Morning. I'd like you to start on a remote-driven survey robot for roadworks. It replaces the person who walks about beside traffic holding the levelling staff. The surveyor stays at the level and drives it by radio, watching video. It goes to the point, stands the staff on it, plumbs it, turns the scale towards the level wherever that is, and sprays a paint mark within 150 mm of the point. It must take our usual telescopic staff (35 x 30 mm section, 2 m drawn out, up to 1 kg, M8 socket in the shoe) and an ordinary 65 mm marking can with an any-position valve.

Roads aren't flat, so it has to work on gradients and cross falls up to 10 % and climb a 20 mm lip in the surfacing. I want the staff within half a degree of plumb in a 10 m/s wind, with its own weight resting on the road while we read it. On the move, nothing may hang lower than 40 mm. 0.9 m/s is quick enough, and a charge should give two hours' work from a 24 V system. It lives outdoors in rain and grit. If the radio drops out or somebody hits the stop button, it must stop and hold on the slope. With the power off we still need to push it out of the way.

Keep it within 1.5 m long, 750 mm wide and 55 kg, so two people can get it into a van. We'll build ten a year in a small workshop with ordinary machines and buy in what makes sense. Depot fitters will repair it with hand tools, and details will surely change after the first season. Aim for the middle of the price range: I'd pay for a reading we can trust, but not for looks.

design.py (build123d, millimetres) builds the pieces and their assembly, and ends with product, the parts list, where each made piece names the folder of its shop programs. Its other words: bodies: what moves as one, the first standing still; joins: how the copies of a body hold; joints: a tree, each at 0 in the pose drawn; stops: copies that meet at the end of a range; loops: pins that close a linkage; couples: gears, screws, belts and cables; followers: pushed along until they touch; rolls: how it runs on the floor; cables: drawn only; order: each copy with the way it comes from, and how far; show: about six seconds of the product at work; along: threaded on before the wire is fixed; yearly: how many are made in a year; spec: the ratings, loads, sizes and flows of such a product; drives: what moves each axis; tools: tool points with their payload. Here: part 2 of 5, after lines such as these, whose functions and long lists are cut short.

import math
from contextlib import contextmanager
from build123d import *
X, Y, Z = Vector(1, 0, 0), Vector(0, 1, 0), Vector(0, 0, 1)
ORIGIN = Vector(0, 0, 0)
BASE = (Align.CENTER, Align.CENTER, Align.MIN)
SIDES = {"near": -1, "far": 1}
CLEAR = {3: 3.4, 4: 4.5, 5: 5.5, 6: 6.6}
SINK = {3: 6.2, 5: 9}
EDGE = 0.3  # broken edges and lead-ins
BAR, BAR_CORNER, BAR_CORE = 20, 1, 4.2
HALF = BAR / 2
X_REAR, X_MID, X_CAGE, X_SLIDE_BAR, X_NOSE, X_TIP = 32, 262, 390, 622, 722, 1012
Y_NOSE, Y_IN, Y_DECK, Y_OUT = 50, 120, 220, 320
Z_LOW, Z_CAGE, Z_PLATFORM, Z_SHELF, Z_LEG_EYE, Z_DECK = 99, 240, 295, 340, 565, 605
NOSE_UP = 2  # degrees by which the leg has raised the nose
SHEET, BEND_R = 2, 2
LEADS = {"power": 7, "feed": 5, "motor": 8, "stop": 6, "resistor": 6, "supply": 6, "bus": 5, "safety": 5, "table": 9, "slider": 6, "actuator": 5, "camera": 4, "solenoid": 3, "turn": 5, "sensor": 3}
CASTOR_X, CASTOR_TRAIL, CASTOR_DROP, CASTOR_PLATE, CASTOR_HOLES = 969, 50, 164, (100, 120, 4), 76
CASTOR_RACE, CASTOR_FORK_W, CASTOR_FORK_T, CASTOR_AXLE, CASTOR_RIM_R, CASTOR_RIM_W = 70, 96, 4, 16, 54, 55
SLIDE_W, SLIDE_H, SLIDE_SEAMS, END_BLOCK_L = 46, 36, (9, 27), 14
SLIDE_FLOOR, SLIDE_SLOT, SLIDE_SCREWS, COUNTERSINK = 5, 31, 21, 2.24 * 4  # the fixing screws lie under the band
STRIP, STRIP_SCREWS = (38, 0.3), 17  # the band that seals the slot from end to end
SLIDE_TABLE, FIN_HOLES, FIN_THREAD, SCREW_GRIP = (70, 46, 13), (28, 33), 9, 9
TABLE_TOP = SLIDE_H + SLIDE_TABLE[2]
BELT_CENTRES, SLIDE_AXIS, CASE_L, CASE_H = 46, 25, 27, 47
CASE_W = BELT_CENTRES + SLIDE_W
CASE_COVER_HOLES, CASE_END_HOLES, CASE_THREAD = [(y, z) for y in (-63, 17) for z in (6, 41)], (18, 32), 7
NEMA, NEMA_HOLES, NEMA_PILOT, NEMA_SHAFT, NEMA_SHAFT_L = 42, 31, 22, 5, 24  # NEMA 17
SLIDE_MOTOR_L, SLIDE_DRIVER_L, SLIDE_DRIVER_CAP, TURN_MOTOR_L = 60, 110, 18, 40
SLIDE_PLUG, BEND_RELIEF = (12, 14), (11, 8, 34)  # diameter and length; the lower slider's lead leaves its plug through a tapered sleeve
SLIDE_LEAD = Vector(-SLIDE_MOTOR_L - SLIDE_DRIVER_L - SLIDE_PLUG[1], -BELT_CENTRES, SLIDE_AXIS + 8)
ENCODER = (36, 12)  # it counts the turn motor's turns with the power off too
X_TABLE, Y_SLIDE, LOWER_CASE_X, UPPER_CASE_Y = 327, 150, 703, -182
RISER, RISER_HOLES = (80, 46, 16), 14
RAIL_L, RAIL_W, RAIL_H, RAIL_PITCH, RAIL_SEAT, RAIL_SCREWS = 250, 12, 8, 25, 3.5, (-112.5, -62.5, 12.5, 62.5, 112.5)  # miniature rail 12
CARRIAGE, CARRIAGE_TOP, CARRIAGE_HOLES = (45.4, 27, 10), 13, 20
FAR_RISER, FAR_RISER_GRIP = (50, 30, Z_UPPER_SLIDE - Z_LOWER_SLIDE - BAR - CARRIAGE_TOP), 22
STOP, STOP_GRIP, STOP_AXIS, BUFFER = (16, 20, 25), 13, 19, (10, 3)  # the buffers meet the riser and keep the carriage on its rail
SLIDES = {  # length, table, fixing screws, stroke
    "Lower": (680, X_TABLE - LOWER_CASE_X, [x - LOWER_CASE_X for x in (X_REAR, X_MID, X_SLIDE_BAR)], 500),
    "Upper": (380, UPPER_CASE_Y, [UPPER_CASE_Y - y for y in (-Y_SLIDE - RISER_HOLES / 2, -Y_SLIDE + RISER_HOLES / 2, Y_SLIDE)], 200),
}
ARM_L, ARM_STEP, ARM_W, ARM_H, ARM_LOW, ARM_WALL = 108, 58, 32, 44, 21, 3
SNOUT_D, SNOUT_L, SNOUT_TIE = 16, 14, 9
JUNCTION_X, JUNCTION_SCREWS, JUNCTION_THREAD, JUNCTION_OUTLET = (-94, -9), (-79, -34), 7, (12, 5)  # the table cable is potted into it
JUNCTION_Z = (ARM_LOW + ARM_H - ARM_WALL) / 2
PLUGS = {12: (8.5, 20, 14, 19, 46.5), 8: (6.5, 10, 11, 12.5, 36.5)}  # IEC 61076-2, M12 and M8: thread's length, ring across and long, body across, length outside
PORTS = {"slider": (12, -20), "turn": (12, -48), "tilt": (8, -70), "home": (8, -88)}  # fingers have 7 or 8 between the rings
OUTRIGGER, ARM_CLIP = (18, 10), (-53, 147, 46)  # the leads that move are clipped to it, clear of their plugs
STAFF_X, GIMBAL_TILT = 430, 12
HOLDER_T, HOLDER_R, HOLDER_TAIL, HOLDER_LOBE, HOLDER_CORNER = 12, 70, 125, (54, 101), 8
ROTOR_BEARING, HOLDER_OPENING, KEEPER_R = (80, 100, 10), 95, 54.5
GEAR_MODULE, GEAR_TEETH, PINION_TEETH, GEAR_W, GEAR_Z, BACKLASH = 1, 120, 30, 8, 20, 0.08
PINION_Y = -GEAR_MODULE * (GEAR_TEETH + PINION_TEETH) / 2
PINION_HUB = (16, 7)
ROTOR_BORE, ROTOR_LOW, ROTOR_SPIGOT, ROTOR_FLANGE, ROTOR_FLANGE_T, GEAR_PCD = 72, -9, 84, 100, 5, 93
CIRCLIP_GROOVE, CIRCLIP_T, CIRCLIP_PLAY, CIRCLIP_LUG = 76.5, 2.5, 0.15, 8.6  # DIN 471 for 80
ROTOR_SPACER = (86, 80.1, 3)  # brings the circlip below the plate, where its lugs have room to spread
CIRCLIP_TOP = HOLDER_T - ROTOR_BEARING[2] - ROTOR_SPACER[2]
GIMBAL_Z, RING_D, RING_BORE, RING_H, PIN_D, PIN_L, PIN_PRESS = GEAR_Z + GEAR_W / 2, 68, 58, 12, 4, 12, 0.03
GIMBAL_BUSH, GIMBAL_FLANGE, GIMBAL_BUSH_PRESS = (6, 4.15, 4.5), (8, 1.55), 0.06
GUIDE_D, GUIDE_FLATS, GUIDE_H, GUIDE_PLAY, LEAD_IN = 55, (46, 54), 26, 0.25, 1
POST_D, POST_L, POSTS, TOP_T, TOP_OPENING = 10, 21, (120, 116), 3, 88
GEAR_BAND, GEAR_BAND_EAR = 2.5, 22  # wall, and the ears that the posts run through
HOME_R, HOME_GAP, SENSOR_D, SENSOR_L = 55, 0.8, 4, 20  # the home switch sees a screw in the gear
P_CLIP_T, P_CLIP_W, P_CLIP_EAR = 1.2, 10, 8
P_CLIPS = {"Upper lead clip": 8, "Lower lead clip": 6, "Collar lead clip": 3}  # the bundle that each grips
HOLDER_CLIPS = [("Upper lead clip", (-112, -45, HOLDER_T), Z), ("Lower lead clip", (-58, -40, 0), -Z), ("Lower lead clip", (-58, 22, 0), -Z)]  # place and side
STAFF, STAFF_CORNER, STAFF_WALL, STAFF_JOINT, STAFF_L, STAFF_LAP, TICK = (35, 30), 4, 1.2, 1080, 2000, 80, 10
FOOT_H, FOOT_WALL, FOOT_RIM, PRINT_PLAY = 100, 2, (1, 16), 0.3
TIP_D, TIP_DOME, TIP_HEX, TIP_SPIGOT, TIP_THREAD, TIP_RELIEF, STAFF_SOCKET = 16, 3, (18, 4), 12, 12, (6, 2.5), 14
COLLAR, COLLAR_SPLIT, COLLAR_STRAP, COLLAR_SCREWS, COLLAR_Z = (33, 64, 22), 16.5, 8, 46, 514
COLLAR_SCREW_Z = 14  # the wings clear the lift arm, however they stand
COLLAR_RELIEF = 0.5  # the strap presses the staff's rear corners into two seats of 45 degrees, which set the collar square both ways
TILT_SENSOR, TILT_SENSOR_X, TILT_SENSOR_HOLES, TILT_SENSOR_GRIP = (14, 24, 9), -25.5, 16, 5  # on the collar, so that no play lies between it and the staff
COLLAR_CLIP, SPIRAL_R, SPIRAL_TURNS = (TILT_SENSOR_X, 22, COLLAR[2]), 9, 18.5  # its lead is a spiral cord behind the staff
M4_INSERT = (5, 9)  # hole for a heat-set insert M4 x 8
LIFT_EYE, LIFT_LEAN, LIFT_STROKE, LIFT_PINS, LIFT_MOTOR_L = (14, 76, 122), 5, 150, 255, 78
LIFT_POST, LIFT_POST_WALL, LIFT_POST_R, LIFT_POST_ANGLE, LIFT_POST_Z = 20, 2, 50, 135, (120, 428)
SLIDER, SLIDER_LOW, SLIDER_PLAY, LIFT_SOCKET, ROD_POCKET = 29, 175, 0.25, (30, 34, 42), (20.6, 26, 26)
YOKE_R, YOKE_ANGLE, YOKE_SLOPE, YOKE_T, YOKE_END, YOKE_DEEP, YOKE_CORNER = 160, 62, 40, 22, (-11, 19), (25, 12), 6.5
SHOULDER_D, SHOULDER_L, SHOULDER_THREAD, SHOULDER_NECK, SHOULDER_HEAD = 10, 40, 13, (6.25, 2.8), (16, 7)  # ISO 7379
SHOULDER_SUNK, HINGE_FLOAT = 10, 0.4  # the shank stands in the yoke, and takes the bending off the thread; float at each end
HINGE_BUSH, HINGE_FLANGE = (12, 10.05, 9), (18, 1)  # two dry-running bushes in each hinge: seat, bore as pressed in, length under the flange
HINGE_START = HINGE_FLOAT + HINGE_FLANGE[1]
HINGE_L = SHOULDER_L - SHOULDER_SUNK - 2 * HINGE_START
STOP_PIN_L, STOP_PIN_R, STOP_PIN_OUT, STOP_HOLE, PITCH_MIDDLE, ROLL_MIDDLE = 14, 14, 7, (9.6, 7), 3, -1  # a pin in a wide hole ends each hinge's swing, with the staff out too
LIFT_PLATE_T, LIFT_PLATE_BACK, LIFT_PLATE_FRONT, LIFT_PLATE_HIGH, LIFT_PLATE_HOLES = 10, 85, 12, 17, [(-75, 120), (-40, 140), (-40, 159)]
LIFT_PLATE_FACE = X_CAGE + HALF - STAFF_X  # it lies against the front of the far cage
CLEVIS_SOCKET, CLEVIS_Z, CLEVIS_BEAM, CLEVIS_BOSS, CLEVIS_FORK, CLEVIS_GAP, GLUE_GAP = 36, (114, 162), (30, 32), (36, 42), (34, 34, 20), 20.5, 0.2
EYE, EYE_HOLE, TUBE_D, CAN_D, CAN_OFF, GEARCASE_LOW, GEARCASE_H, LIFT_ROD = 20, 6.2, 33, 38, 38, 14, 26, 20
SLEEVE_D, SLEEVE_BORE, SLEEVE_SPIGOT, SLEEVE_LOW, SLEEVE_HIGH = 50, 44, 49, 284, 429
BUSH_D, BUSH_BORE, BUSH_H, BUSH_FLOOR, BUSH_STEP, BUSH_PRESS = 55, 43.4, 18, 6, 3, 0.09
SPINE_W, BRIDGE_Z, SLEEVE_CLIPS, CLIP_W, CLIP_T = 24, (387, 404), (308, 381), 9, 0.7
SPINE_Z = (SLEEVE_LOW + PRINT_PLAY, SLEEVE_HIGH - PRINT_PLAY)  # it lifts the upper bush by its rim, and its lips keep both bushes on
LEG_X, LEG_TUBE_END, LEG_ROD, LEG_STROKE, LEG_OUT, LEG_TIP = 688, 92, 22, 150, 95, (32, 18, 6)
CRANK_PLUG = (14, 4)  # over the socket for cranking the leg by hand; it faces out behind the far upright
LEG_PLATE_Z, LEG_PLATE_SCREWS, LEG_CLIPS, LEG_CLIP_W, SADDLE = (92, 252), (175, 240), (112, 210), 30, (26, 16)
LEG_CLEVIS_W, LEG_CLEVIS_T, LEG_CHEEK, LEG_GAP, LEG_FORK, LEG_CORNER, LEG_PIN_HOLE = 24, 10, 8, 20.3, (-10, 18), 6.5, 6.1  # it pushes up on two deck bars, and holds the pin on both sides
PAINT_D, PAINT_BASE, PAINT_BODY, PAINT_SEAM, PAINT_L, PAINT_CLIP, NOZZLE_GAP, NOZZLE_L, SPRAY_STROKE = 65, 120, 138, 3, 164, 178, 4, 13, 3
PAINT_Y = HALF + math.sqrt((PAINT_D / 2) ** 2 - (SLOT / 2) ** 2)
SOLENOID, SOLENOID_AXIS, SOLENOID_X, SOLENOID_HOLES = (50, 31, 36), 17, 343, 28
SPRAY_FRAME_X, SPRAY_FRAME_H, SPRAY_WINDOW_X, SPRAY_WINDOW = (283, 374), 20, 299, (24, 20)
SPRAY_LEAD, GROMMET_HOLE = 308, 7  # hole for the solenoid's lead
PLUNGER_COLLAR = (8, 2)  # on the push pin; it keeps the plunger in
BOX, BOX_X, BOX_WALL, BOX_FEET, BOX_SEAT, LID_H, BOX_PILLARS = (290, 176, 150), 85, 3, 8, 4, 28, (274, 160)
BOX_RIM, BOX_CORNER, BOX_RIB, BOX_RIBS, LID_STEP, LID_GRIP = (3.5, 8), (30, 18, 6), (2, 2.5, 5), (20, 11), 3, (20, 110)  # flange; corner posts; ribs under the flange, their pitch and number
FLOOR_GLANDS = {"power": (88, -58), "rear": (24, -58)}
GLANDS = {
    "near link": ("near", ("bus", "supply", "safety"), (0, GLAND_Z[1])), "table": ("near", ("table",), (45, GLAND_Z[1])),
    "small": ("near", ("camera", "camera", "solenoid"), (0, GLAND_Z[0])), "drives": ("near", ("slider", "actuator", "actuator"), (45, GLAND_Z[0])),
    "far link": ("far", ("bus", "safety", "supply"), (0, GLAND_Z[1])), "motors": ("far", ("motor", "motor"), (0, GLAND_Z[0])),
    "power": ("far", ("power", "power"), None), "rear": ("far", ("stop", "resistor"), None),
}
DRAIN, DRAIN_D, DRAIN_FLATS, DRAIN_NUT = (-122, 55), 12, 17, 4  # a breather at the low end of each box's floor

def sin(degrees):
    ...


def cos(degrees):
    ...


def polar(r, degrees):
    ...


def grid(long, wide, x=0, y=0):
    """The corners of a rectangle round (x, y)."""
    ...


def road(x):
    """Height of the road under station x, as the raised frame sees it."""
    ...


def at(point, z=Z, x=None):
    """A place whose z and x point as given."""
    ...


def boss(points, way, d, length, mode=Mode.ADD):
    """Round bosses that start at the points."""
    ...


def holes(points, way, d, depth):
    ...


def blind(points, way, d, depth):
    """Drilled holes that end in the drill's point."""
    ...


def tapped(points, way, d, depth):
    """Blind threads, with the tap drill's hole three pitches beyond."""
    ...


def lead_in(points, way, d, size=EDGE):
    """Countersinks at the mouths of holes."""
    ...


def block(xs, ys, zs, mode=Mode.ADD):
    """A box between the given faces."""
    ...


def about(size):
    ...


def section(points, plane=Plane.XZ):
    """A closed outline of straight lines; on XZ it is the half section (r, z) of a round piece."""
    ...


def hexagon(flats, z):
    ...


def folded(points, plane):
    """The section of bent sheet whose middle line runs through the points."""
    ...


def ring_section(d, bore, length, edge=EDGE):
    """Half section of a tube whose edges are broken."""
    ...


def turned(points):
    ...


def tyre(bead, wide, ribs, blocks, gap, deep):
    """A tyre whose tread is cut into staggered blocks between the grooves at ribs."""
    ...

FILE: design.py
# ---------------------------------------------------------------- Castor

def make_castor_plate():
    with BuildPart() as plate:
        with BuildSketch():
            RectangleRounded(*CASTOR_PLATE[:2], 8)
            with Locations(*grid(CASTOR_HOLES, 2 * Y_NOSE)):
                Circle(CLEAR[5] / 2, mode=Mode.SUBTRACT)
        extrude(amount=-CASTOR_PLATE[2])
        boss([ORIGIN], -Z, CASTOR_RACE - 6, 9)
        boss([ORIGIN], -Z, 20, 16)  # king pin
    return plate.part


def make_castor_fork():
    w, t, crown, knee = CASTOR_FORK_W / 2, CASTOR_FORK_T, -12, -44
    outer = [(w + t, -CASTOR_DROP - 30), (w + t, knee + 2), (w - 6, knee + 12), (w - 6, crown - 3), (w - 9, crown)]
    inner = [(w - 10, crown - t), (w - 10, knee + 10), (w, knee), (w, -CASTOR_DROP - 30)]
    mirrored = lambda side: side + [(-y, z) for y, z in side[::-1]]
    with BuildPart() as fork:
        extrude(section(mirrored(outer) + mirrored(inner[::-1])[::-1], Plane.YZ), amount=100, both=True)
        with BuildSketch(Plane.XZ):
            with BuildLine():
                heel, toe = (CASTOR_TRAIL - 17, -CASTOR_DROP - 6), (CASTOR_TRAIL + 17, -CASTOR_DROP + 6)
                Polyline(heel, (-26, knee), (-26, crown), (26, crown), (26, knee), toe)
                ThreePointArc(toe, (CASTOR_TRAIL + 6, -CASTOR_DROP - 17), heel)
            make_face()
        extrude(amount=CASTOR_FORK_W, both=True, mode=Mode.INTERSECT)
        boss([(0, 0, -9)], -Z, CASTOR_RACE, 9)
        holes([ORIGIN], -Z, 20.1, 16)
        boss([(CASTOR_TRAIL, -w, -CASTOR_DROP)], Y, CASTOR_AXLE, 2 * w + t + 15)
        for s in (-1, 1):  # the axle bolt's head and nut, and its distance tubes
            boss([(CASTOR_TRAIL, s * w, -CASTOR_DROP)], Y * -s, 22, 10)
            extrude(at((CASTOR_TRAIL, s * (w + t), -CASTOR_DROP), Y * s) * hexagon(24, 0), amount=11, dir=Y * s)
    return fork.part


def make_castor_rim():
    r, w, hub = CASTOR_RIM_R, CASTOR_RIM_W / 2, CASTOR_FORK_W / 2 - 10.2
    half = [(CASTOR_AXLE / 2 + 0.05, hub), (18, hub), (20, hub - 2), (20, 12), (26, 4), (r - 8, 4), (r - 3, 10), (r - 2, w), (r + 1, w + 3), (r + 5, w + 3), (r + 6, w + 2), (r + 6, w), (r, w)]
    with BuildPart() as rim:
        revolve(section(half + [(r, -z) for r, z in half[::-1]]), axis=Axis.Z)
        with BuildSketch():
            with PolarLocations(37, 4, 45):
                RegularPolygon(7, 6)
        extrude(amount=10, both=True)  # rim bolts
    return rim.part


def make_castor_tyre():
    return tyre(CASTOR_RIM_R, CASTOR_RIM_W, (-25, -9, 9, 25), 30, 5, 4)


# ---------------------------------------------------------------- Slides

def slide_fixings(name, z):
    return [(x, y, z) for x in SLIDES[name][2] for y in about(SLIDE_SCREWS)]


def strip_holes(name, z):
    return [(x, y, z) for x in (-END_BLOCK_L / 2, -SLIDES[name][0] - END_BLOCK_L / 2) for y in about(STRIP_SCREWS)]


def seam(place, long, wide):
    """The line where two covers meet, round a section of that size."""
    with BuildSketch(place) as sketch:
        Rectangle(long + 2, wide + 2)
        RectangleRounded(long - 1, wide - 1, 3, mode=Mode.SUBTRACT)
    extrude(sketch.sketch, amount=0.3, both=True, mode=Mode.SUBTRACT)


def slide_body(name):
    """The slider's base, side covers and end cover; its guide and screw stay undrawn."""
    length = SLIDES[name][0]
    with BuildPart() as body:
        block((-length - END_BLOCK_L, 0), about(SLIDE_W), (0, SLIDE_H))
        chamfer(body.edges().filter_by(Axis.X).group_by(Axis.Z)[-1], 1)
        with Locations(*[(-length / 2, y, z) for y in about(SLIDE_W) for z in SLIDE_SEAMS]):
            Box(length, 1.2, 1, mode=Mode.SUBTRACT)
        seam(at((-length, 0, SLIDE_H / 2), X, Y), SLIDE_W, SLIDE_H)
        block((4 - length, -END_BLOCK_L), about(SLIDE_SLOT), (SLIDE_FLOOR, SLIDE_H), Mode.SUBTRACT)
        with Locations(*slide_fixings(name, SLIDE_FLOOR)):
            CounterSinkHole(CLEAR[4] / 2, COUNTERSINK / 2, SLIDE_FLOOR, 90)
        holes(strip_holes(name, SLIDE_H), -Z, 3, CASE_THREAD)
    return body.part


def cover_strip(name):
    with BuildPart() as strip:
        block((-SLIDES[name][0] - END_BLOCK_L, 0), about(STRIP[0]), (0, STRIP[1]))
        holes(strip_holes(name, 0), Z, CLEAR[3], STRIP[1])
    return strip.part


def make_slide_table():
    with BuildPart() as table:
        block(about(SLIDE_TABLE[0]), about(SLIDE_TABLE[1]), (SLIDE_H + 0.05, TABLE_TOP))
        chamfer(table.edges().filter_by(Axis.Y).group_by(Axis.Z)[-1], 5)
        block(about(SLIDE_TABLE[0]), about(STRIP[0] + 0.4), (SLIDE_H, SLIDE_H + 2 * STRIP[1]), Mode.SUBTRACT)  # the band runs through it
        holes([(x, y, TABLE_TOP) for x, y in grid(*FIN_HOLES)], -Z, 3, FIN_THREAD)
    return table.part


CASE_THREADS = [(CASE_L / 2, SLIDE_W / 2 - CASE_W, z) for z in CASE_END_HOLES]


def make_slide_motor():
    """The motor, folded back beside the body, with its belt case."""
    with BuildPart() as motor:
        with Locations(at((0, -BELT_CENTRES, SLIDE_AXIS), -X)):
            Box(NEMA, NEMA, SLIDE_MOTOR_L, align=BASE)
        chamfer(motor.edges().filter_by(Axis.X), 3)
        block((0, CASE_L), (SLIDE_W / 2 - CASE_W, SLIDE_W / 2), (0, CASE_H))
        holes(CASE_THREADS, Y, 3, CASE_THREAD)
        holes([(10 - SLIDE_MOTOR_L, -BELT_CENTRES - NEMA / 2, SLIDE_AXIS + z) for z in about(18)], Y, 5, 1)  # sunk screws of its cover
    return motor.part


def make_slide_motor_driver():
    end = -SLIDE_MOTOR_L - SLIDE_DRIVER_L
    with BuildPart() as driver:
        with Locations(at((end, -BELT_CENTRES, SLIDE_AXIS), X)):
            Box(NEMA, NEMA, SLIDE_DRIVER_L, align=BASE)
        fillet(driver.edges().filter_by(Axis.X) + driver.edges().group_by(Axis.X)[0], 3)
        seam(at((end + SLIDE_DRIVER_CAP, -BELT_CENTRES, SLIDE_AXIS), X), NEMA, NEMA)
        boss([SLIDE_LEAD], X, *SLIDE_PLUG)  # keyed plug
    return driver.part


def make_bend_relief():
    (root, tip, long), r = BEND_RELIEF, LEADS["slider"] / 2
    return turned([(r, 0), (root / 2, 0), (tip / 2, long), (r, long)])


def make_belt_cover():
    with BuildPart() as cover:
        with BuildSketch(Plane.YZ.offset(CASE_L)):
            with Locations(((SLIDE_W - CASE_W) / 2, CASE_H / 2)):
                RectangleRounded(CASE_W, CASE_H, 1.5)
        extrude(amount=SHEET)
        holes([(CASE_L + SHEET, y, z) for y, z in CASE_COVER_HOLES], -X, 5.5, 0.6)  # sunk screws
    return cover.part


def make_table_riser():
    with BuildPart() as riser:
        Box(*RISER, align=BASE)
        holes(grid(*FIN_HOLES), Z, CLEAR[3], RISER[2])
        holes([(x, y, SCREW_GRIP) for x, y in grid(*FIN_HOLES)], Z, SINK[3], RISER[2])
        holes(grid(SLIDE_SCREWS, RISER_HOLES), Z, 4, RISER[2])
    return riser.part


def make_far_riser():
    with BuildPart() as riser:
        Box(*FAR_RISER, align=BASE)
        holes(grid(CARRIAGE_HOLES, CARRIAGE_HOLES), Z, CLEAR[3], FAR_RISER[2])
        holes([(x, y, FAR_RISER_GRIP) for x, y in grid(CARRIAGE_HOLES, CARRIAGE_HOLES)], Z, SINK[3], FAR_RISER[2])
        tapped([(x, 0, FAR_RISER[2]) for x in about(SLIDE_SCREWS)], -Z, 4, 9)
    return riser.part


def make_stop_block():
    with BuildPart() as stop:
        Box(*STOP, align=BASE)
        holes([ORIGIN], Z, CLEAR[5], STOP[2])
        holes([Z * STOP_GRIP], Z, SINK[5], STOP[2])
    return stop.part


def rail_outline(play):
    w, waist = RAIL_W / 2 + play, RAIL_W / 2 - 1 + play
    half = [(w, 0), (w, 4.5), (waist, 5.5), (w, 6.5), (w, RAIL_H)]
    return section(half + [(-y, z) for y, z in half[::-1]], Plane.YZ)


def make_rail():
    places = [(k + 0.5) * RAIL_PITCH - RAIL_L / 2 for k in range(RAIL_L // RAIL_PITCH)]
    with BuildPart() as rail:
        extrude(rail_outline(0), amount=RAIL_L / 2, both=True)
        holes([(x, 0, 0) for x in places], Z, 3.5, RAIL_H)
        holes([(x, 0, RAIL_SEAT) for x in places], Z, 6, RAIL_H)
    return rail.part


def make_carriage():
    with BuildPart() as carriage:
        block(about(CARRIAGE[0]), about(CARRIAGE[1]), (CARRIAGE_TOP - CARRIAGE[2], CARRIAGE_TOP))
        extrude(rail_outline(0.03), amount=CARRIAGE[0], both=True, mode=Mode.SUBTRACT)
        holes([(x, y, CARRIAGE_TOP) for x, y in grid(CARRIAGE_HOLES, CARRIAGE_HOLES)], -Z, 3, 3.5)
    return carriage.part


def make_turn_motor():
    with BuildPart() as motor:
        block(about(NEMA), about(NEMA), (-TURN_MOTOR_L, 0))
        chamfer(motor.edges().filter_by(Axis.Z), 3)
        for z in (-8, 9 - TURN_MOTOR_L):
            seam(Pos(0, 0, z), NEMA, NEMA)
        boss([ORIGIN], Z, NEMA_PILOT, 2)
        boss([Z * -TURN_MOTOR_L], -Z, *ENCODER)
        holes([(0, 0, 2)], -Z, NEMA_SHAFT + 0.1, 22)
        holes(grid(NEMA_HOLES, NEMA_HOLES), -Z, 3, 4.5)
    return motor.part


def make_stepper_shaft():
    with BuildPart() as shaft:
        boss([(0, 0, -20)], Z, NEMA_SHAFT, 20 + NEMA_SHAFT_L)
        block((NEMA_SHAFT / 2 - 0.5, NEMA_SHAFT), about(NEMA_SHAFT), (NEMA_SHAFT_L - 15, NEMA_SHAFT_L), Mode.SUBTRACT)  # flat
    return shaft.part


def clip_screw(name, point, up=Z):
    """Where the screw of a P-clip at that point enters."""
    return Vector(point) + X * up.Z * (P_CLIPS[name] / 2 + P_CLIP_EAR)


SNOUT = Vector(-ARM_L, CASE_L / 2, CASE_END_HOLES[1])
JUNCTION_TOPS = [Vector(x, SNOUT.Y, ARM_H - ARM_WALL) for x in JUNCTION_SCREWS]


def make_cable_arm():
    """Block and cable go in together from its open side; a tie presses the cable into the snout's trough."""
    t, slot, (x, y, z), screw = ARM_WALL, LEADS["table"] + PRINT_PLAY, ARM_CLIP, clip_screw("Upper lead clip", ARM_CLIP)
    with BuildPart() as arm:
        extrude(section([(0, 0), (0, ARM_H), (-ARM_L + 14, ARM_H), (-ARM_L, ARM_H - 3), (-ARM_L, ARM_LOW), (-ARM_STEP, ARM_LOW), (-ARM_STEP, 0)]), amount=ARM_W, dir=Y)
        inside = [(-t, t), (-t, ARM_H - t), (-ARM_L + 14, ARM_H - t), (-ARM_L + t, ARM_H - t - 2), (-ARM_L + t, OUTRIGGER[1]), (t - ARM_STEP, OUTRIGGER[1]), (t - ARM_STEP, t)]
        extrude(section(inside, Plane.XZ.offset(-t)), amount=ARM_W, dir=Y, mode=Mode.SUBTRACT)
        boss([SNOUT], -X, SNOUT_D, SNOUT_L)
        holes([SNOUT + X * t], -X, slot, SNOUT_L + t)
        block((-ARM_L, t - ARM_L), (SNOUT.Y, ARM_W), [SNOUT.Z + s for s in about(slot)], Mode.SUBTRACT)
        block((-ARM_L - SNOUT_L, -ARM_L), (SNOUT.Y, ARM_W), (ARM_LOW, ARM_H), Mode.SUBTRACT)
        block((-ARM_STEP, OUTRIGGER[0] - ARM_STEP), (0, y), (0, OUTRIGGER[1]))
        block((-ARM_STEP, screw.X + P_CLIP_W / 2 + 1), [y + s for s in about(P_CLIP_W + 2)], (0, z))
        holes([screw], -Z, *M4_INSERT)
        holes(JUNCTION_TOPS, Z, CLEAR[3] + PRINT_PLAY, t)
        holes([(0, CASE_L / 2, z) for z in CASE_END_HOLES], -X, CLEAR[3], t)
    return arm.part


def make_junction_block():
    with BuildPart() as junction:
        block(JUNCTION_X, (ARM_WALL, ARM_W), (ARM_LOW, ARM_H - ARM_WALL))
        fillet(junction.edges().filter_by(Axis.Y), 2)
        boss([(JUNCTION_X[0], SNOUT.Y, SNOUT.Z)], -X, *JUNCTION_OUTLET)
        holes(JUNCTION_TOPS, -Z, 3, JUNCTION_THREAD)
        for d, x in PORTS.values():
            holes([(x, ARM_W, JUNCTION_Z)], -Y, d, PLUGS[d][0] + 1)
    return junction.part


def round_plug(d):
    thread, ring, grip, body, long = PLUGS[d]
    return turned([(0, -thread), (d / 2 - 0.5, -thread), (d / 2, 0.5 - thread), (d / 2, 0), (ring / 2, 0), (ring / 2, grip), (d / 2 - 1, grip), (d / 2 - 1, grip + 1), (body / 2, grip + 1), (body / 2, long - d), (0.4 * d, long), (0, long)])


# ---------------------------------------------------------------- Staff holder

def holder_outline(tail):
    r, (wide, reach) = HOLDER_R, HOLDER_LOBE
    with BuildSketch() as sketch:
        Polygon((-tail, -r), (-wide / 2 - 12, -r), (-wide / 2, -reach), (wide / 2, -reach), (wide / 2 + 12, -r), (r, -r), (r, r), (-tail, r), align=None)
        fillet(sketch.vertices(), HOLDER_CORNER)
    return sketch.sketch


HOLDER_FIXINGS = grid(FIN_HOLES[1], FIN_HOLES[0], X_TABLE - STAFF_X)
KEEPERS = [polar(KEEPER_R, a) for a in (30, 150, 270)]
GEAR_SCREWS = [polar(GEAR_PCD / 2, a) for a in (45, 135, 225, 315)]
HOME = (0, HOME_R)
P_CLIP_SCREWS = [tuple(clip_screw(*clip))[:2] for clip in HOLDER_CLIPS]


def make_holder_plate():
    seat = HOLDER_T - ROTOR_BEARING[2]
    with BuildPart() as plate:
        extrude(holder_outline(HOLDER_TAIL), amount=HOLDER_T)
        holes([ORIGIN], Z, HOLDER_OPENING, HOLDER_T)
        holes([(0, 0, seat)], Z, ROTOR_BEARING[1], HOLDER_T)
        with Locations((0, 0, HOLDER_T - EDGE)):
            Cone(ROTOR_BEARING[1] / 2, ROTOR_BEARING[1] / 2 + EDGE, EDGE, align=BASE, mode=Mode.SUBTRACT)
        holes([(0, PINION_Y)], Z, NEMA_PILOT + 0.25, HOLDER_T)
        holes(grid(NEMA_HOLES, NEMA_HOLES, 0, PINION_Y) + HOLDER_FIXINGS, Z, CLEAR[3], HOLDER_T)
        holes([*grid(*POSTS), *KEEPERS, *P_CLIP_SCREWS], Z, 4, HOLDER_T)
        holes([HOME], Z, SENSOR_D + 0.1, HOLDER_T)
        holes([(*HOME, HOLDER_T / 2)], Y, 3, HOLDER_R - HOME_R)
    return plate.part


def make_top_plate():
    with BuildPart() as plate:
        extrude(holder_outline(HOLDER_R), amount=TOP_T)
        holes([ORIGIN], Z, TOP_OPENING, TOP_T)
        holes(grid(*POSTS), Z, CLEAR[4], TOP_T)
    return plate.part


def make_gear_band():
    """It closes the sides between holder plate and top plate, so that neither fingers nor grit reach the teeth."""
    high = POST_L - PRINT_PLAY
    with BuildSketch() as room:
        add(holder_outline(HOLDER_R))
        offset(amount=-GEAR_BAND)
        with Locations(*grid(*POSTS)):
            Circle(GEAR_BAND_EAR / 2, mode=Mode.SUBTRACT)
    with BuildPart() as band:
        extrude(holder_outline(HOLDER_R), amount=high)
        extrude(room.sketch, amount=high, dir=Z, mode=Mode.SUBTRACT)
        holes(grid(*POSTS), Z, POST_D + 2 * PRINT_PLAY, high)
    return band.part


def rotor_section():
    b, hub, seat, top = ROTOR_BORE / 2, ROTOR_BEARING[0] / 2, CIRCLIP_TOP, GEAR_Z + GEAR_W
    spigot, flange, groove = ROTOR_SPIGOT / 2, ROTOR_FLANGE / 2, CIRCLIP_GROOVE / 2
    return [(b, ROTOR_LOW), (hub - 0.5, ROTOR_LOW), (hub, ROTOR_LOW + 0.5), (hub, seat - CIRCLIP_T - CIRCLIP_PLAY), (groove, seat - CIRCLIP_T - CIRCLIP_PLAY), (groove, seat), (hub, seat), (hub, HOLDER_T), (spigot, HOLDER_T),
            (spigot, GEAR_Z - ROTOR_FLANGE_T), (flange, GEAR_Z - ROTOR_FLANGE_T), (flange, GEAR_Z), (spigot - 0.02, GEAR_Z), (spigot - 0.02, top - 0.5), (spigot - 0.52, top), (b, top)]


def make_rotor():
    with BuildPart() as rotor:
        revolve(section(rotor_section()), axis=Axis.Z)
        holes([(-ROTOR_SPIGOT / 2, 0, GIMBAL_Z)], X, PIN_D - PIN_PRESS, ROTOR_SPIGOT)
        for way in (X, -X):
            lead_in([way * ROTOR_SPIGOT / 2 + Z * GIMBAL_Z], -way, PIN_D - PIN_PRESS)
        holes([(x, y, GEAR_Z) for x, y in GEAR_SCREWS], -Z, 3, ROTOR_FLANGE_T)
    return rotor.part


def make_rotor_spacer():
    return turned(ring_section(*ROTOR_SPACER))


def gear_outline(teeth):
    """Involute teeth of 20 degrees, one of them on +x."""
    r = GEAR_MODULE * teeth / 2
    base, root, tip = r * cos(20), r - 1.25 * GEAR_MODULE, r + GEAR_MODULE
    involute = lambda radius: math.degrees(math.tan(a := math.acos(min(base / radius, 1))) - a)
    half = lambda radius: 90 / teeth - math.degrees(BACKLASH / 2 / r) + involute(r) - involute(radius)
    with BuildLine(mode=Mode.PRIVATE) as tooth:
        for s in (-1, 1):
            ThreePointArc(*[polar(radius, s * half(radius)) for radius in (root, r, tip)])
        ThreePointArc(polar(tip, -half(tip)), (tip, 0), polar(tip, half(tip)))
        Line(polar(root, half(root)), polar(root, 360 / teeth - half(root)))
    return Face(Wire([edge.rotate(Axis.Z, k * 360 / teeth) for k in range(teeth) for edge in tooth.edges()]))


def make_turn_gear():
    with BuildPart() as gear:
        extrude(gear_outline(GEAR_TEETH), amount=GEAR_W, dir=Z)
        holes([ORIGIN], Z, ROTOR_SPIGOT, GEAR_W)
        holes(GEAR_SCREWS, Z, CLEAR[3], GEAR_W)
        holes([HOME], Z, 4, GEAR_W)
    return gear.part


def make_turn_pinion():
    with BuildPart() as pinion:
        extrude(gear_outline(PINION_TEETH), amount=GEAR_W, dir=Z)
        boss([ORIGIN], -Z, *PINION_HUB)
        holes([(0, 0, GEAR_W)], -Z, NEMA_SHAFT + 0.02, GEAR_W + PINION_HUB[1])
        lead_in([Z * -PINION_HUB[1]], Z, NEMA_SHAFT + 0.02)
        holes([(0, 0, -PINION_HUB[1] / 2)], X, 3, PINION_HUB[0] / 2)
    return pinion.part


RING_HOLES = [(way, d) for axis, d in ((X, GIMBAL_BUSH[0]), (Y, PIN_D - PIN_PRESS)) for way in (axis, -axis)]


def make_gimbal_ring():
    with BuildPart() as ring:
        revolve(section(ring_section(RING_D, RING_BORE, RING_H)), axis=Axis.Z)
        for way, d in RING_HOLES:
            holes([Z * RING_H / 2], way, d, RING_D / 2)
            lead_in([way * RING_D / 2 + Z * RING_H / 2], -way, d)
    return ring.part


def gimbal_bush_section():
    (d, bore, long), (flange, thick) = GIMBAL_BUSH, GIMBAL_FLANGE
    r, b = (d + GIMBAL_BUSH_PRESS) / 2, bore / 2
    return [(b, -long), (r - EDGE, -long), (r, EDGE - long), (r, 0), (flange / 2, 0), (flange / 2, thick), (b + EDGE, thick), (b, thick - EDGE)]


def make_gimbal_bush():
    return turned(gimbal_bush_section())


def staff_outline(grow, z=0):
    with BuildSketch(Plane.XY.offset(z)) as sketch:
        RectangleRounded(STAFF[0] + 2 * grow, STAFF[1] + 2 * grow, STAFF_CORNER + grow)
    return sketch.sketch


def make_staff_guide():
    with BuildPart() as guide:
        with BuildSketch():
            Circle(GUIDE_D / 2)
            Rectangle(*GUIDE_FLATS, mode=Mode.INTERSECT)
        extrude(amount=GUIDE_H / 2, both=True)
        extrude(staff_outline(GUIDE_PLAY), amount=GUIDE_H / 2, both=True, mode=Mode.SUBTRACT)
        chamfer([edge for face in guide.faces().filter_by(Axis.Z) for edge in face.inner_wires()[0].edges()], LEAD_IN)
        for way in (Y, -Y):  # right through, so that a pin can be driven out into the window
            holes([ORIGIN], way, GIMBAL_BUSH[0], GUIDE_FLATS[1] / 2)
            lead_in([way * GUIDE_FLATS[1] / 2], -way, GIMBAL_BUSH[0])
    return guide.part


def make_inclinometer():
    with BuildPart() as sensor:
        Box(*TILT_SENSOR, align=BASE)
        fillet(sensor.edges().filter_by(Axis.Z), 2)
        holes([(0, y, 0) for y in about(TILT_SENSOR_HOLES)], Z, CLEAR[3], TILT_SENSOR[2])
        holes([(0, y, TILT_SENSOR_GRIP) for y in about(TILT_SENSOR_HOLES)], Z, SINK[3], TILT_SENSOR[2])
    return sensor.part


def make_circlip():
    with BuildPart() as clip:
        with BuildSketch():
            with Locations((-1.5, 0)):
                Circle(CIRCLIP_GROOVE / 2 + 5.5)
            with Locations(*[polar((CIRCLIP_GROOVE + CIRCLIP_LUG) / 2 - 0.2, a) for a in (-9, 9)]):
                Circle(CIRCLIP_LUG / 2 + 0.2)
                Circle(1.5, mode=Mode.SUBTRACT)
            Circle(CIRCLIP_GROOVE / 2, mode=Mode.SUBTRACT)
            with Locations((CIRCLIP_GROOVE / 2, 0)):
                Rectangle(20, 6, mode=Mode.SUBTRACT)
        extrude(amount=CIRCLIP_T)
    return clip.part


# ---------------------------------------------------------------- Staff and lift

def staff_section(grow, low, high, first):
    """One tube of the staff, with a tick at each centimetre on its face and its back."""
    with BuildPart() as tube:
        extrude(staff_outline(grow, low), amount=high - low)
        extrude(staff_outline(grow - STAFF_WALL, low + 3), amount=high - low - (6 if grow else 0), mode=Mode.SUBTRACT)
        if not grow:
            boss([Z * low], Z, 16, STAFF_SOCKET + 3)
            holes([Z * low], Z, 8, STAFF_SOCKET)
        for side in (1, -1):
            with BuildSketch(Plane.YZ.offset(side * (STAFF[0] / 2 + grow))):
                for every, long, step in ((TICK, 7, 0), (5 * TICK, 14, 3.5)):
                    with Locations(*[(step, z) for z in range(first, high - 20, every)]):
                        Rectangle(long, 2)
            extrude(amount=-0.3 * side, mode=Mode.SUBTRACT)
    return tube.part


def make_staff_lower_tube():
    return staff_section(0, 0, STAFF_JOINT, 100)


def make_staff_upper_tube():
    return staff_section(-STAFF_WALL, STAFF_JOINT - STAFF_LAP, STAFF_L, STAFF_JOINT + 20)


def make_staff_band():
    with BuildPart() as band:
        extrude(staff_outline(1.5, STAFF_JOINT - 8), amount=16)
        extrude(staff_outline(0, STAFF_JOINT - 8), amount=8, mode=Mode.SUBTRACT)
        extrude(staff_outline(-STAFF_WALL, STAFF_JOINT), amount=8, mode=Mode.SUBTRACT)
    return band.part

def make_staff_foot():
    with BuildPart() as foot:
        extrude(staff_outline(FOOT_WALL, -FOOT_WALL), amount=FOOT_H)
        extrude(staff_outline(FOOT_WALL + FOOT_RIM[0], -FOOT_WALL), amount=FOOT_RIM[1])
        chamfer(foot.edges().group_by(Axis.Z)[0], 1)
        extrude(staff_outline(PRINT_PLAY), amount=FOOT_H, mode=Mode.SUBTRACT)
        holes([ORIGIN], -Z, TIP_SPIGOT + 2 * PRINT_PLAY, FOOT_WALL)
    return foot.part


TIP_L = FOOT_WALL + TIP_HEX[1] + TIP_DOME
TIP_R = ((TIP_D / 2) ** 2 + TIP_DOME ** 2) / (2 * TIP_DOME)


def tip_stud():
    """From the end of the M8 thread, by its relief, to the spigot that seats on the staff."""
    neck, long = TIP_RELIEF[0] / 2, TIP_RELIEF[1]
    return [(neck, -TIP_THREAD), (4, 4 - neck - TIP_THREAD), (4, -long), (neck, -long), (neck, 0), (TIP_SPIGOT / 2, 0), (TIP_SPIGOT / 2, FOOT_WALL)]


def make_staff_tip():
    with BuildPart() as tip:
        with BuildSketch(Plane.XZ):
            with BuildLine():
                Polyline((0, TIP_L), (0, -TIP_THREAD), *tip_stud(), (TIP_D / 2, FOOT_WALL), (TIP_D / 2, TIP_L - TIP_DOME))
                RadiusArc((TIP_D / 2, TIP_L - TIP_DOME), (0, TIP_L), -TIP_R)
            make_face()
        revolve(axis=Axis.Z)
        extrude(hexagon(TIP_HEX[0], FOOT_WALL), amount=TIP_HEX[1])
    return tip.part


def collar_pocket():
    """Its two slanted seats touch the staff's rounded corners; sides and back stand clear."""
    seat = (STAFF[0] + STAFF[1]) / 2 - (2 - math.sqrt(2)) * STAFF_CORNER
    side, back = STAFF[1] / 2 + COLLAR_RELIEF, STAFF[0] / 2 + COLLAR_RELIEF
    half = [(COLLAR_SPLIT, side), (side - seat, side), (-back, seat - back)]
    return section(half + [(x, -y) for x, y in half[::-1]], Plane.XY)


def make_collar():
    with BuildPart() as collar:
        block((-COLLAR[0], COLLAR_SPLIT), about(COLLAR[1]), (0, COLLAR[2]))
        fillet(collar.edges().filter_by(Axis.Z).group_by(Axis.X)[0], 4)
        extrude(collar_pocket(), amount=COLLAR[2], dir=Z, mode=Mode.SUBTRACT)
        holes([(TILT_SENSOR_X, y, COLLAR[2]) for y in about(TILT_SENSOR_HOLES)], -Z, 4, 8)
        holes([(COLLAR_SPLIT, y, COLLAR_SCREW_Z) for y in about(COLLAR_SCREWS)], -X, 6, 13)
        holes([clip_screw("Collar lead clip", COLLAR_CLIP)], -Z, *M4_INSERT)
    return collar.part


def make_collar_strap():
    with BuildPart() as strap:
        block((0, COLLAR_STRAP), about(COLLAR[1]), (0, COLLAR[2]))
        fillet(strap.edges().filter_by(Axis.Z).group_by(Axis.X)[-1], 3)
        holes([(0, y, COLLAR_SCREW_Z) for y in about(COLLAR_SCREWS)], X, CLEAR[5], COLLAR_STRAP)
    return strap.part


PIVOT = Z * road(STAFF_X)
PITCH_AXIS = Vector(0, *polar(1, YOKE_SLOPE))
ROLL_RISE = cos(YOKE_ANGLE) / sin(YOKE_SLOPE)
ROLL_AXIS = Vector(-math.sqrt(1 - ROLL_RISE ** 2), 0, ROLL_RISE)
# Each hinge as the yoke's end face sees it: z along the axis, x toward the stop pin
PITCH_HINGE, ROLL_HINGE = (at(PIVOT + a * YOKE_R, a, b - a * cos(YOKE_ANGLE)) for a, b in ((PITCH_AXIS, ROLL_AXIS), (ROLL_AXIS, PITCH_AXIS)))
YOKE_ENDS = [at(polar(YOKE_R, a), Vector(polar(1, a)), Vector(polar(1, a - math.copysign(90, a)))) for a in about(YOKE_ANGLE)]
POST_PLACE = Rot(0, 0, LIFT_POST_ANGLE) * Pos(LIFT_POST_R, 0, 0)
LIFT_FOOT = Pos(LIFT_EYE) * Rot(LIFT_LEAN, 0, 0)
LIFT_HEAD = (LIFT_FOOT * Pos(0, 0, LIFT_PINS)).position


def hinge_mouths(place):
    """Both ends of a hinge's bore, each with z outward."""
    return [place * at(Z * HINGE_START, -Z), place * Pos(0, 0, HINGE_START + HINGE_L)]


def hinge_bore(place, middle):
    """The seat for a hinge's two bushes, and the hole that its stop pin swings in."""
    with Locations(place * Pos(0, 0, HINGE_START)):
        holes([ORIGIN], Z, HINGE_BUSH[0], HINGE_L)
        holes([polar(STOP_PIN_R, middle)], Z, *STOP_HOLE)
    with Locations(*hinge_mouths(place)):
        lead_in([ORIGIN], -Z, HINGE_BUSH[0], 0.5)


def make_hinge_bush():
    (d, bore, long), (flange, thick) = HINGE_BUSH, HINGE_FLANGE
    return turned([(bore / 2, -long), (d / 2 - 0.45, -long), (d / 2, 0.8 - long), (d / 2, 0), (flange / 2, 0), (flange / 2, thick), (bore / 2 + EDGE, thick), (bore / 2, thick - EDGE)])


def lift_plate_profile():
    """Its hinge block, seen along x: a foot, two faces square to the hinge, and a top."""
    low, up = Z_LOW - HALF - LIFT_PLATE_T, Vector(0, *polar(1, YOKE_SLOPE + 90))
    tops = [PIVOT + PITCH_AXIS * (YOKE_R + HINGE_START + r) + up * LIFT_PLATE_HIGH for r in (0, HINGE_L)]
    feet = [p - up * ((p.Z - low) / up.Z) for p in tops]
    return [(p.Y, p.Z) for p in (feet[0], *tops, feet[1])]


def make_lift_plate():
    profile = lift_plate_profile()
    side, low = profile[-1]
    with BuildPart() as plate:
        block((-LIFT_PLATE_BACK, LIFT_PLATE_FACE), (Y_IN - HALF, side), (low, low + LIFT_PLATE_T))
        extrude(section(profile, Plane.YZ.offset(LIFT_PLATE_FACE)), amount=LIFT_PLATE_FRONT - LIFT_PLATE_FACE, dir=X)
        holes([(x, y, low) for x, y in LIFT_PLATE_HOLES], Z, CLEAR[5], LIFT_PLATE_T)
        hinge_bore(PITCH_HINGE, PITCH_MIDDLE)
    return plate.part


def yoke_outline():
    (outer, inner), (long, short) = YOKE_END, YOKE_DEEP
    ends = [[(end * Pos(x, 0, -z)).position for x, z in ((outer, long), (outer, 0), (inner, 0), (inner, short))] for end in YOKE_ENDS]
    with BuildSketch() as sketch:
        add(section([(p.X, p.Y) for p in ends[0] + ends[1][::-1]], Plane.XY))
        fillet(sketch.vertices().sort_by(lambda v: abs(v.Y))[:2], YOKE_CORNER)
    return sketch.sketch


def make_lift_yoke():
    with BuildPart() as yoke:
        extrude(yoke_outline(), amount=YOKE_T / 2, both=True)
        with Locations(*YOKE_ENDS):
            tapped([Z * -SHOULDER_SUNK], -Z, 8, SHOULDER_THREAD + 2)
            holes([ORIGIN], -Z, SHOULDER_D, SHOULDER_SUNK)
            lead_in([ORIGIN], -Z, SHOULDER_D)
            holes([X * STOP_PIN_R], -Z, PIN_D - PIN_PRESS, STOP_PIN_L - STOP_PIN_OUT + 1)
            blind([X * STOP_PIN_R], -Z, PIN_D - 0.2, STOP_PIN_L - STOP_PIN_OUT + 1.5)
            lead_in([X * STOP_PIN_R], -Z, PIN_D - PIN_PRESS)
    return yoke.part


def beam(start, end, wide, zs):
    """A level beam with round ends between two points of the plan."""
    with BuildSketch(Plane.XY.offset(zs[0])) as sketch:
        SlotCenterPoint(((start.X + end.X) / 2, (start.Y + end.Y) / 2), (end.X, end.Y), wide)
    extrude(sketch.sketch, amount=zs[1] - zs[0])


def square_socket(size, z, deep):
    """A square hole for the post, entered downward at z, or upward if deep is negative."""
    with Locations(POST_PLACE):
        block(about(size), about(size), (z, z - deep), Mode.SUBTRACT)
    with BuildSketch(POST_PLACE * at(Z * z, Z * math.copysign(1, -deep))) as mouth:
        Rectangle(size + 2 * LEAD_IN, size + 2 * LEAD_IN)
    extrude(mouth.sketch, amount=LEAD_IN, taper=45, mode=Mode.SUBTRACT)


def make_lift_clevis():
    """It carries the post and the actuator's eye, and turns on the yoke's inner hinge."""
    (x, y, z), (long, wide, high), post = LIFT_EYE, CLEVIS_FORK, POST_PLACE.position
    fork_z, boss_face = (z - high / 2, z + high / 2), ROLL_HINGE * Pos(0, 0, HINGE_START) * Rot(0, 0, 30)
    with BuildPart() as clevis:
        with BuildSketch(boss_face):
            SlotCenterPoint((CLEVIS_BOSS[1] / 2, 0), (0, 0), CLEVIS_BOSS[0])
        extrude(amount=HINGE_L)
        beam(post, (boss_face * Pos(CLEVIS_BOSS[1], 0, HINGE_L / 2)).position, CLEVIS_BEAM[0], (LIFT_POST_Z[0], LIFT_POST_Z[0] + CLEVIS_BEAM[1]))
        beam(post, Vector(x, y - wide / 2), high, (CLEVIS_Z[0], fork_z[1]))
        with Locations(POST_PLACE):
            block(about(CLEVIS_SOCKET), about(CLEVIS_SOCKET), CLEVIS_Z)
        block((x - long / 2, x + long / 2), (y + high / 2 - wide, y), fork_z)
        boss([(x - long / 2, y, z)], X, high, long)
        block([x + s for s in about(CLEVIS_GAP)], (y - EYE / 2 - 2, y + high), fork_z, Mode.SUBTRACT)
        holes([(x - long / 2, y, z)], X, EYE_HOLE, long)
        for way in (X, -X):
            lead_in([Vector(LIFT_EYE) + way * long / 2], -way, EYE_HOLE, 0.5)
        square_socket(LIFT_POST + 2 * GLUE_GAP, CLEVIS_Z[1], CLEVIS_Z[1] - LIFT_POST_Z[0])
        holes([post + Z * CLEVIS_Z[0]], Z, 4, LIFT_POST_Z[0] - CLEVIS_Z[0])  # rain drains from the post
        hinge_bore(ROLL_HINGE, -ROLL_MIDDLE)
    return clevis.part


def make_lift_post():
    with BuildPart() as post:
        with BuildSketch():
            Rectangle(LIFT_POST, LIFT_POST)
            Rectangle(LIFT_POST - 2 * LIFT_POST_WALL, LIFT_POST - 2 * LIFT_POST_WALL, mode=Mode.SUBTRACT)
        extrude(amount=LIFT_POST_Z[1] - LIFT_POST_Z[0])
    return post.part


def actuator_housing(length, rod, swing, motor, ribs=(), crank=False):
    """Rear eye at the origin with its pin along y, gear case, motor, tube and wiper cap; swing turns the gear case about the tube."""
    top = GEARCASE_LOW + GEARCASE_H
    with BuildPart() as housing:
        with BuildSketch(Plane.XY.offset(GEARCASE_LOW)):
            SlotCenterPoint(polar(CAN_OFF / 2, swing), (0, 0), CAN_D + 4)
        extrude(amount=GEARCASE_H)
        fillet(housing.edges().group_by(Axis.Z)[0] + housing.edges().group_by(Axis.Z)[-1], 2.5)
        with BuildSketch(Plane.XY.offset(GEARCASE_LOW + GEARCASE_H / 2 - 4)):  # the seam of its lid
            SlotCenterPoint(polar(CAN_OFF / 2, swing), (0, 0), CAN_D + 6)
            SlotCenterPoint(polar(CAN_OFF / 2, swing), (0, 0), CAN_D + 2.5, mode=Mode.SUBTRACT)
        extrude(amount=1, mode=Mode.SUBTRACT)
        block(about(EYE), about(EYE), (0, GEARCASE_LOW))
        boss([(0, -EYE / 2, 0)], Y, EYE, EYE)
        holes([(0, -EYE / 2, 0)], Y, EYE_HOLE, EYE)
        boss([(*polar(CAN_OFF, swing), top)], Z, CAN_D, motor)
        fillet(housing.edges().group_by(Axis.Z)[-1], 3)
        boss([(*polar(CAN_OFF, swing), top)], Z, CAN_D + 2, 5)
        boss([(0, 0, top)], Z, TUBE_D, length - top)
        if ribs:  # the screw channels of the tube
            boss([(*polar(TUBE_D / 2 - 1.5, a), top) for a in ribs], Z, 5.5, length - top)
        boss([(0, 0, length)], -Z, TUBE_D + 3, 12)
        holes([(0, 0, top)], Z, rod + 0.1, length)
        if crank:
            side = Vector(polar(1, swing - 90))
            boss([Vector(polar(CAN_OFF / 2, swing)) + side * (CAN_D / 2) + Z * (GEARCASE_LOW + GEARCASE_H / 2)], side, *CRANK_PLUG)
    return housing.part


def make_lift_rod():
    low = GEARCASE_LOW + GEARCASE_H
    with BuildPart() as rod:
        boss([(0, 0, low)], Z, LIFT_ROD, LIFT_PINS + LIFT_ROD / 2 - low)
        chamfer(rod.edges().group_by(Axis.Z)[-1], 1)
        holes([(-LIFT_ROD / 2, 0, LIFT_PINS)], X, EYE_HOLE, LIFT_ROD)
    return rod.part


def make_lift_arm():
    """A long slider on the post, with a spine for the sleeve and a pocket in which the rod can swivel on its pin."""
    rim, pocket = BUSH_H - BUSH_STEP, Pos(LIFT_HEAD - Z * 14)
    with BuildPart() as arm:
        with Locations(POST_PLACE):
            block(about(SLIDER), about(SLIDER), (SLIDER_LOW, SPINE_Z[1]))
            block((SLEEVE_D / 4 - LIFT_POST_R, 0), about(SPINE_W), SPINE_Z)
        beam(POST_PLACE.position, LIFT_HEAD, SPINE_W, BRIDGE_Z)
        with Locations(pocket):
            Box(*LIFT_SOCKET, align=BASE)
            Box(*ROD_POCKET, align=BASE, mode=Mode.SUBTRACT)
        with BuildSketch(pocket):
            Rectangle(ROD_POCKET[0] + 2 * LEAD_IN, ROD_POCKET[1] + 2 * LEAD_IN)
        extrude(amount=LEAD_IN, taper=45, mode=Mode.SUBTRACT)
        holes([LIFT_HEAD - X * LIFT_SOCKET[0] / 2], X, EYE_HOLE, LIFT_SOCKET[0])
        lead_in([LIFT_HEAD + X * LIFT_SOCKET[0] / 2], -X, EYE_HOLE, 0.5)
        holes([Z * SLEEVE_LOW], Z, SLEEVE_D, SLEEVE_HIGH - SLEEVE_LOW)
        holes([Z * z for z in (SLEEVE_LOW + BUSH_STEP - PRINT_PLAY, SLEEVE_HIGH - BUSH_H)], Z, BUSH_D + 2 * PRINT_PLAY, rim + 2 * PRINT_PLAY)
        square_socket(LIFT_POST + 2 * SLIDER_PLAY, SLIDER_LOW, SLIDER_LOW - SPINE_Z[1])
    return arm.part


def sleeve_section():
    spigot, long = SLEEVE_SPIGOT / 2, BUSH_H - BUSH_FLOOR + 0.5
    end = [(SLEEVE_BORE / 2, 0), (spigot - EDGE, 0), (spigot, EDGE), (spigot, long), (SLEEVE_D / 2, long)]
    return end + [(r, SLEEVE_HIGH - SLEEVE_LOW - 2 * BUSH_FLOOR - z) for r, z in end[::-1]]


def make_sleeve():
    return turned(sleeve_section())


def bush_section():
    r, bore, seat = BUSH_D / 2, BUSH_BORE / 2, (SLEEVE_SPIGOT - BUSH_PRESS) / 2
    step = SLEEVE_D / 2 - PRINT_PLAY
    return [(bore + LEAD_IN, 0), (step, 0), (step, BUSH_STEP), (r, BUSH_STEP), (r, BUSH_H), (seat + 0.5, BUSH_H), (seat, BUSH_H - 0.5), (seat, BUSH_FLOOR),
            (bore + LEAD_IN, BUSH_FLOOR), (bore, BUSH_FLOOR - LEAD_IN), (bore, LEAD_IN)]


def make_sleeve_bush():
    return turned(bush_section())


def clip_outline(r, reach, half):
    """Round a tube of radius r and over a flat back at x = reach."""
    a = math.degrees(math.atan2(half, reach) + math.acos(r / math.hypot(reach, half)))
    with BuildSketch() as sketch:
        with BuildLine():
            Polyline(polar(r, -a), (reach, -half), (reach, half), polar(r, a))
            ThreePointArc(polar(r, a), (-r, 0), polar(r, -a))
        make_face()
    return sketch.sketch


def hose_clip(d, reach, wide, worm):
    with BuildPart() as clip:
        extrude(clip_outline(d / 2 + CLIP_T, reach + CLIP_T, wide / 2 + CLIP_T), amount=CLIP_W / 2, both=True)
        with Locations(Rot(0, 0, worm) * Pos(d / 2 + 3.5, 0, 0)):
            Box(7, 14, CLIP_W)
        with Locations(Rot(0, 0, worm) * at((d / 2 + 4, 7, 0), Y)):
            Cylinder(3, 7, align=BASE)
        extrude(clip_outline(d / 2, reach, wide / 2), amount=CLIP_W, both=True, mode=Mode.SUBTRACT)
    return clip.part


# ---------------------------------------------------------------- Leg and sprayer

LEG_TIP_Z = road(LEG_X) + (LEG_TIP[0] / 2 - 3) * sin(NOSE_UP)
LEG_BACK = X_NOSE + HALF - LEG_X


def make_leg_rod():
    with BuildPart() as rod:
        boss([(0, 0, Z_LEG_EYE - LEG_TIP_Z - LEG_TIP[2])], -Z, LEG_ROD, LEG_STROKE + 120)
    return rod.part


def make_leg_tip():
    d, high, floor = LEG_TIP
    with BuildPart() as tip:
        Cylinder(d / 2, high, align=BASE)
        fillet(tip.edges(), 3)
        holes([(0, 0, floor)], Z, LEG_ROD - 0.6, high)
    return tip.part


def make_leg_plate():
    low, high = LEG_PLATE_Z
    with BuildPart() as plate:
        with BuildSketch():
            with Locations((0, (high - low) / 2)):
                RectangleRounded(2 * Y_NOSE + BAR, high - low, 3)
            with Locations((-Y_NOSE, Z_LOW - low), *[(y, z - low) for y in (-Y_NOSE, Y_NOSE) for z in LEG_PLATE_SCREWS]):
                Circle(CLEAR[5] / 2, mode=Mode.SUBTRACT)
            with Locations(*[(y, z - low) for y in about(LEG_CLIP_W + 4) for z in LEG_CLIPS]):
                RectangleRounded(4, CLIP_W + 3, 1, mode=Mode.SUBTRACT)
        extrude(amount=SHEET)
    return plate.part


LEG_CLEVIS_SCREWS = [(x - LEG_X, 0, Z_DECK - HALF - Z_LEG_EYE) for x in (X_SLIDE_BAR, X_NOSE)]


def leg_clevis_outline():
    """Seen along y, about the pin."""
    (rear, _, top), (front, *_), (low, root), gap = *LEG_CLEVIS_SCREWS, LEG_FORK, LEG_GAP / 2
    cheek = [(gap + LEG_CHEEK, top - LEG_CLEVIS_T), (gap + LEG_CHEEK, low), (gap + LEAD_IN, low), (gap, low + LEAD_IN), (gap, root)]
    bar = [(rear - HALF, top - LEG_CLEVIS_T), (rear - HALF, top), (front + HALF, top), (front + HALF, top - LEG_CLEVIS_T)]
    with BuildSketch() as sketch:
        add(section(bar + cheek + [(-x, z) for x, z in cheek[::-1]], Plane.XY))
        fillet(sketch.vertices().filter_by(lambda v: v.Y > 0 and abs(v.X) < gap + LEG_CHEEK + 1), LEG_CORNER)
    return Plane.XZ * sketch.sketch


def make_leg_clevis():
    half = LEG_GAP / 2 + LEG_CHEEK
    with BuildPart() as clevis:
        extrude(leg_clevis_outline(), amount=LEG_CLEVIS_W / 2, both=True)
        holes([X * -half], X, LEG_PIN_HOLE, 2 * half)
        lead_in([X * half], -X, LEG_PIN_HOLE, 0.5)
        holes(LEG_CLEVIS_SCREWS, -Z, CLEAR[5], LEG_CLEVIS_T)
    return clevis.part


def make_leg_saddle():
    with BuildPart() as saddle:
        block((TUBE_D / 3, LEG_BACK), about(SADDLE[0]), about(SADDLE[1]))
        holes([(0, 0, -SADDLE[1] / 2)], Z, TUBE_D, SADDLE[1])
    return saddle.part


def make_paint_can():
    r = PAINT_D / 2
    with BuildPart() as can:
        with BuildSketch(Plane.XZ):
            with BuildLine():
                RadiusArc((0, 9), (r - 4, 2), 55)
                Polyline((r - 4, 2), (r - 3, 0), (r, 0), (r, PAINT_BODY), (r - 3, PAINT_BODY))
                RadiusArc((r - 3, PAINT_BODY), (14, PAINT_L - 6), -30)
                Polyline((14, PAINT_L - 6), (16, PAINT_L - 5), (16, PAINT_L), (13, PAINT_L), (13, PAINT_L - 4), (5, PAINT_L - 4), (5, PAINT_L), (2.05, PAINT_L), (2.05, PAINT_L - 12), (0, PAINT_L - 12), (0, 9))
            make_face()
        revolve(axis=Axis.Z)
        for z, way in ((PAINT_SEAM, 1), (PAINT_BODY - PAINT_SEAM, -1)):  # the body is necked in behind each rolled seam
            revolve(section([(r, z), (r - 1.2, z), (r, z + 2 * way * PAINT_SEAM)]), axis=Axis.Z, mode=Mode.SUBTRACT)
    return can.part


def make_nozzle():
    with BuildPart() as nozzle:
        boss([(0, 0, PAINT_L + NOZZLE_GAP)], Z, 16, NOZZLE_L)
        fillet(nozzle.edges().group_by(Axis.Z)[-1], 2)
        boss([(0, 0, PAINT_L + NOZZLE_GAP)], -Z, 4, NOZZLE_GAP + 12 - SPRAY_STROKE)
        boss([(0, 0, PAINT_L + NOZZLE_GAP + NOZZLE_L / 2)], X, 6, 11)
        holes([(0, 0, PAINT_L + NOZZLE_GAP + NOZZLE_L / 2)], X, 1, 11)
    return nozzle.part


def make_solenoid():
    long, high, wide = SOLENOID
    with BuildPart() as solenoid:
        block(about(long), (SOLENOID_AXIS - high, SOLENOID_AXIS), about(wide))
        block(about(long - 4), (SOLENOID_AXIS - high + 2, SOLENOID_AXIS - 4), about(wide), Mode.SUBTRACT)
        boss([(-long / 2, 0, 0)], X, 25, long)
        holes([(-long / 2, 0, 0)], X, 4.1, long)
        holes([(-SPRAY_STROKE, 0, 0)], X, 12.1, long)
        holes([(x, SOLENOID_AXIS, 0) for x in about(SOLENOID_HOLES)], -Y, 4, 4)
    return solenoid.part


def make_solenoid_plunger():
    with BuildPart() as plunger:
        boss([ORIGIN], X, 12, SOLENOID[0] / 2 + 16)
        boss([ORIGIN], -X, 4, SOLENOID_X - PAINT_BASE - PAINT_L - NOZZLE_GAP - NOZZLE_L)
        boss([X * -SOLENOID[0] / 2], -X, *PLUNGER_COLLAR)
    return plunger.part


def spray_frame_line():
    near, far, top = HALF + SHEET / 2, PAINT_Y + SOLENOID_AXIS + SHEET / 2, SPRAY_FRAME_H + SHEET / 2
    return [(near, -SPRAY_FRAME_H), (near, top), (far, top), (far, -SPRAY_FRAME_H)]


def make_spray_frame():
    wall = PAINT_Y + SOLENOID_AXIS
    along = lambda x: x - SPRAY_FRAME_X[0]
    with BuildPart() as frame:
        extrude(folded(spray_frame_line(), Plane.YZ), amount=along(SPRAY_FRAME_X[1]), dir=X)
        holes([(along(x), HALF, 0) for x in (SPRAY_WINDOW_X, SOLENOID_X)], Y, CLEAR[5], SHEET)
        holes([(along(SOLENOID_X + x), wall, 0) for x in about(SOLENOID_HOLES)], Y, CLEAR[4], SHEET)
        holes([(along(SOLENOID_X), wall, 0)], Y, 10, SHEET)  # for the driver
        holes([(along(SPRAY_LEAD), PAINT_Y, SPRAY_FRAME_H)], Z, GROMMET_HOLE, SHEET)
        with BuildSketch(Plane.XZ.offset(-wall)):
            with Locations((along(SPRAY_WINDOW_X), 0)):
                RectangleRounded(*SPRAY_WINDOW, 3)
        extrude(amount=-SHEET, mode=Mode.SUBTRACT)
    return frame.part


# ---------------------------------------------------------------- Boxes and electrics

def box_outline(grow, z):
    with BuildSketch(Plane.XY.offset(z)) as sketch:
        RectangleRounded(BOX[0] - 4 + 2 * grow, BOX[1] - 4 + 2 * grow, 6 + grow)
    return sketch.sketch


def box_corners():
    """The four posts that stand proud of the walls, round the lid's screws."""
    long, wide, r = BOX_CORNER
    with BuildSketch() as sketch:
        with Locations(*grid(BOX_PILLARS[0] + wide - long, BOX_PILLARS[1])):
            RectangleRounded(long, wide, r)
    return sketch.sketch


def gland_place(name):
    """Where a gland stands on its box: z outward, x toward the first hole of its seal."""
    side, leads, place = GLANDS[name]
    return at((place[0], -SIDES[side] * (BOX[1] / 2 - 2), place[1]), Y * -SIDES[side], Z if len(leads) == 3 else X) if place else at(FLOOR_GLANDS[name], -Z, -X)


def seal(name):
    """A gland's piece, the holes of its seal from the largest on, and the angle that brings each to its lead."""
    sizes = [LEADS[lead] for lead in GLANDS[name][1]]
    first = sizes.index(max(sizes))
    return "Gland " + " ".join(f"{sizes.count(d)}x{d}" for d in sorted(set(sizes), reverse=True)), sizes[first:] + sizes[:first], 360 * first / len(sizes)


SEALS = {piece: sizes for piece, sizes, _ in map(seal, GLANDS)}


def drain_place(side):
    return Vector(DRAIN[0], -side * DRAIN[1])
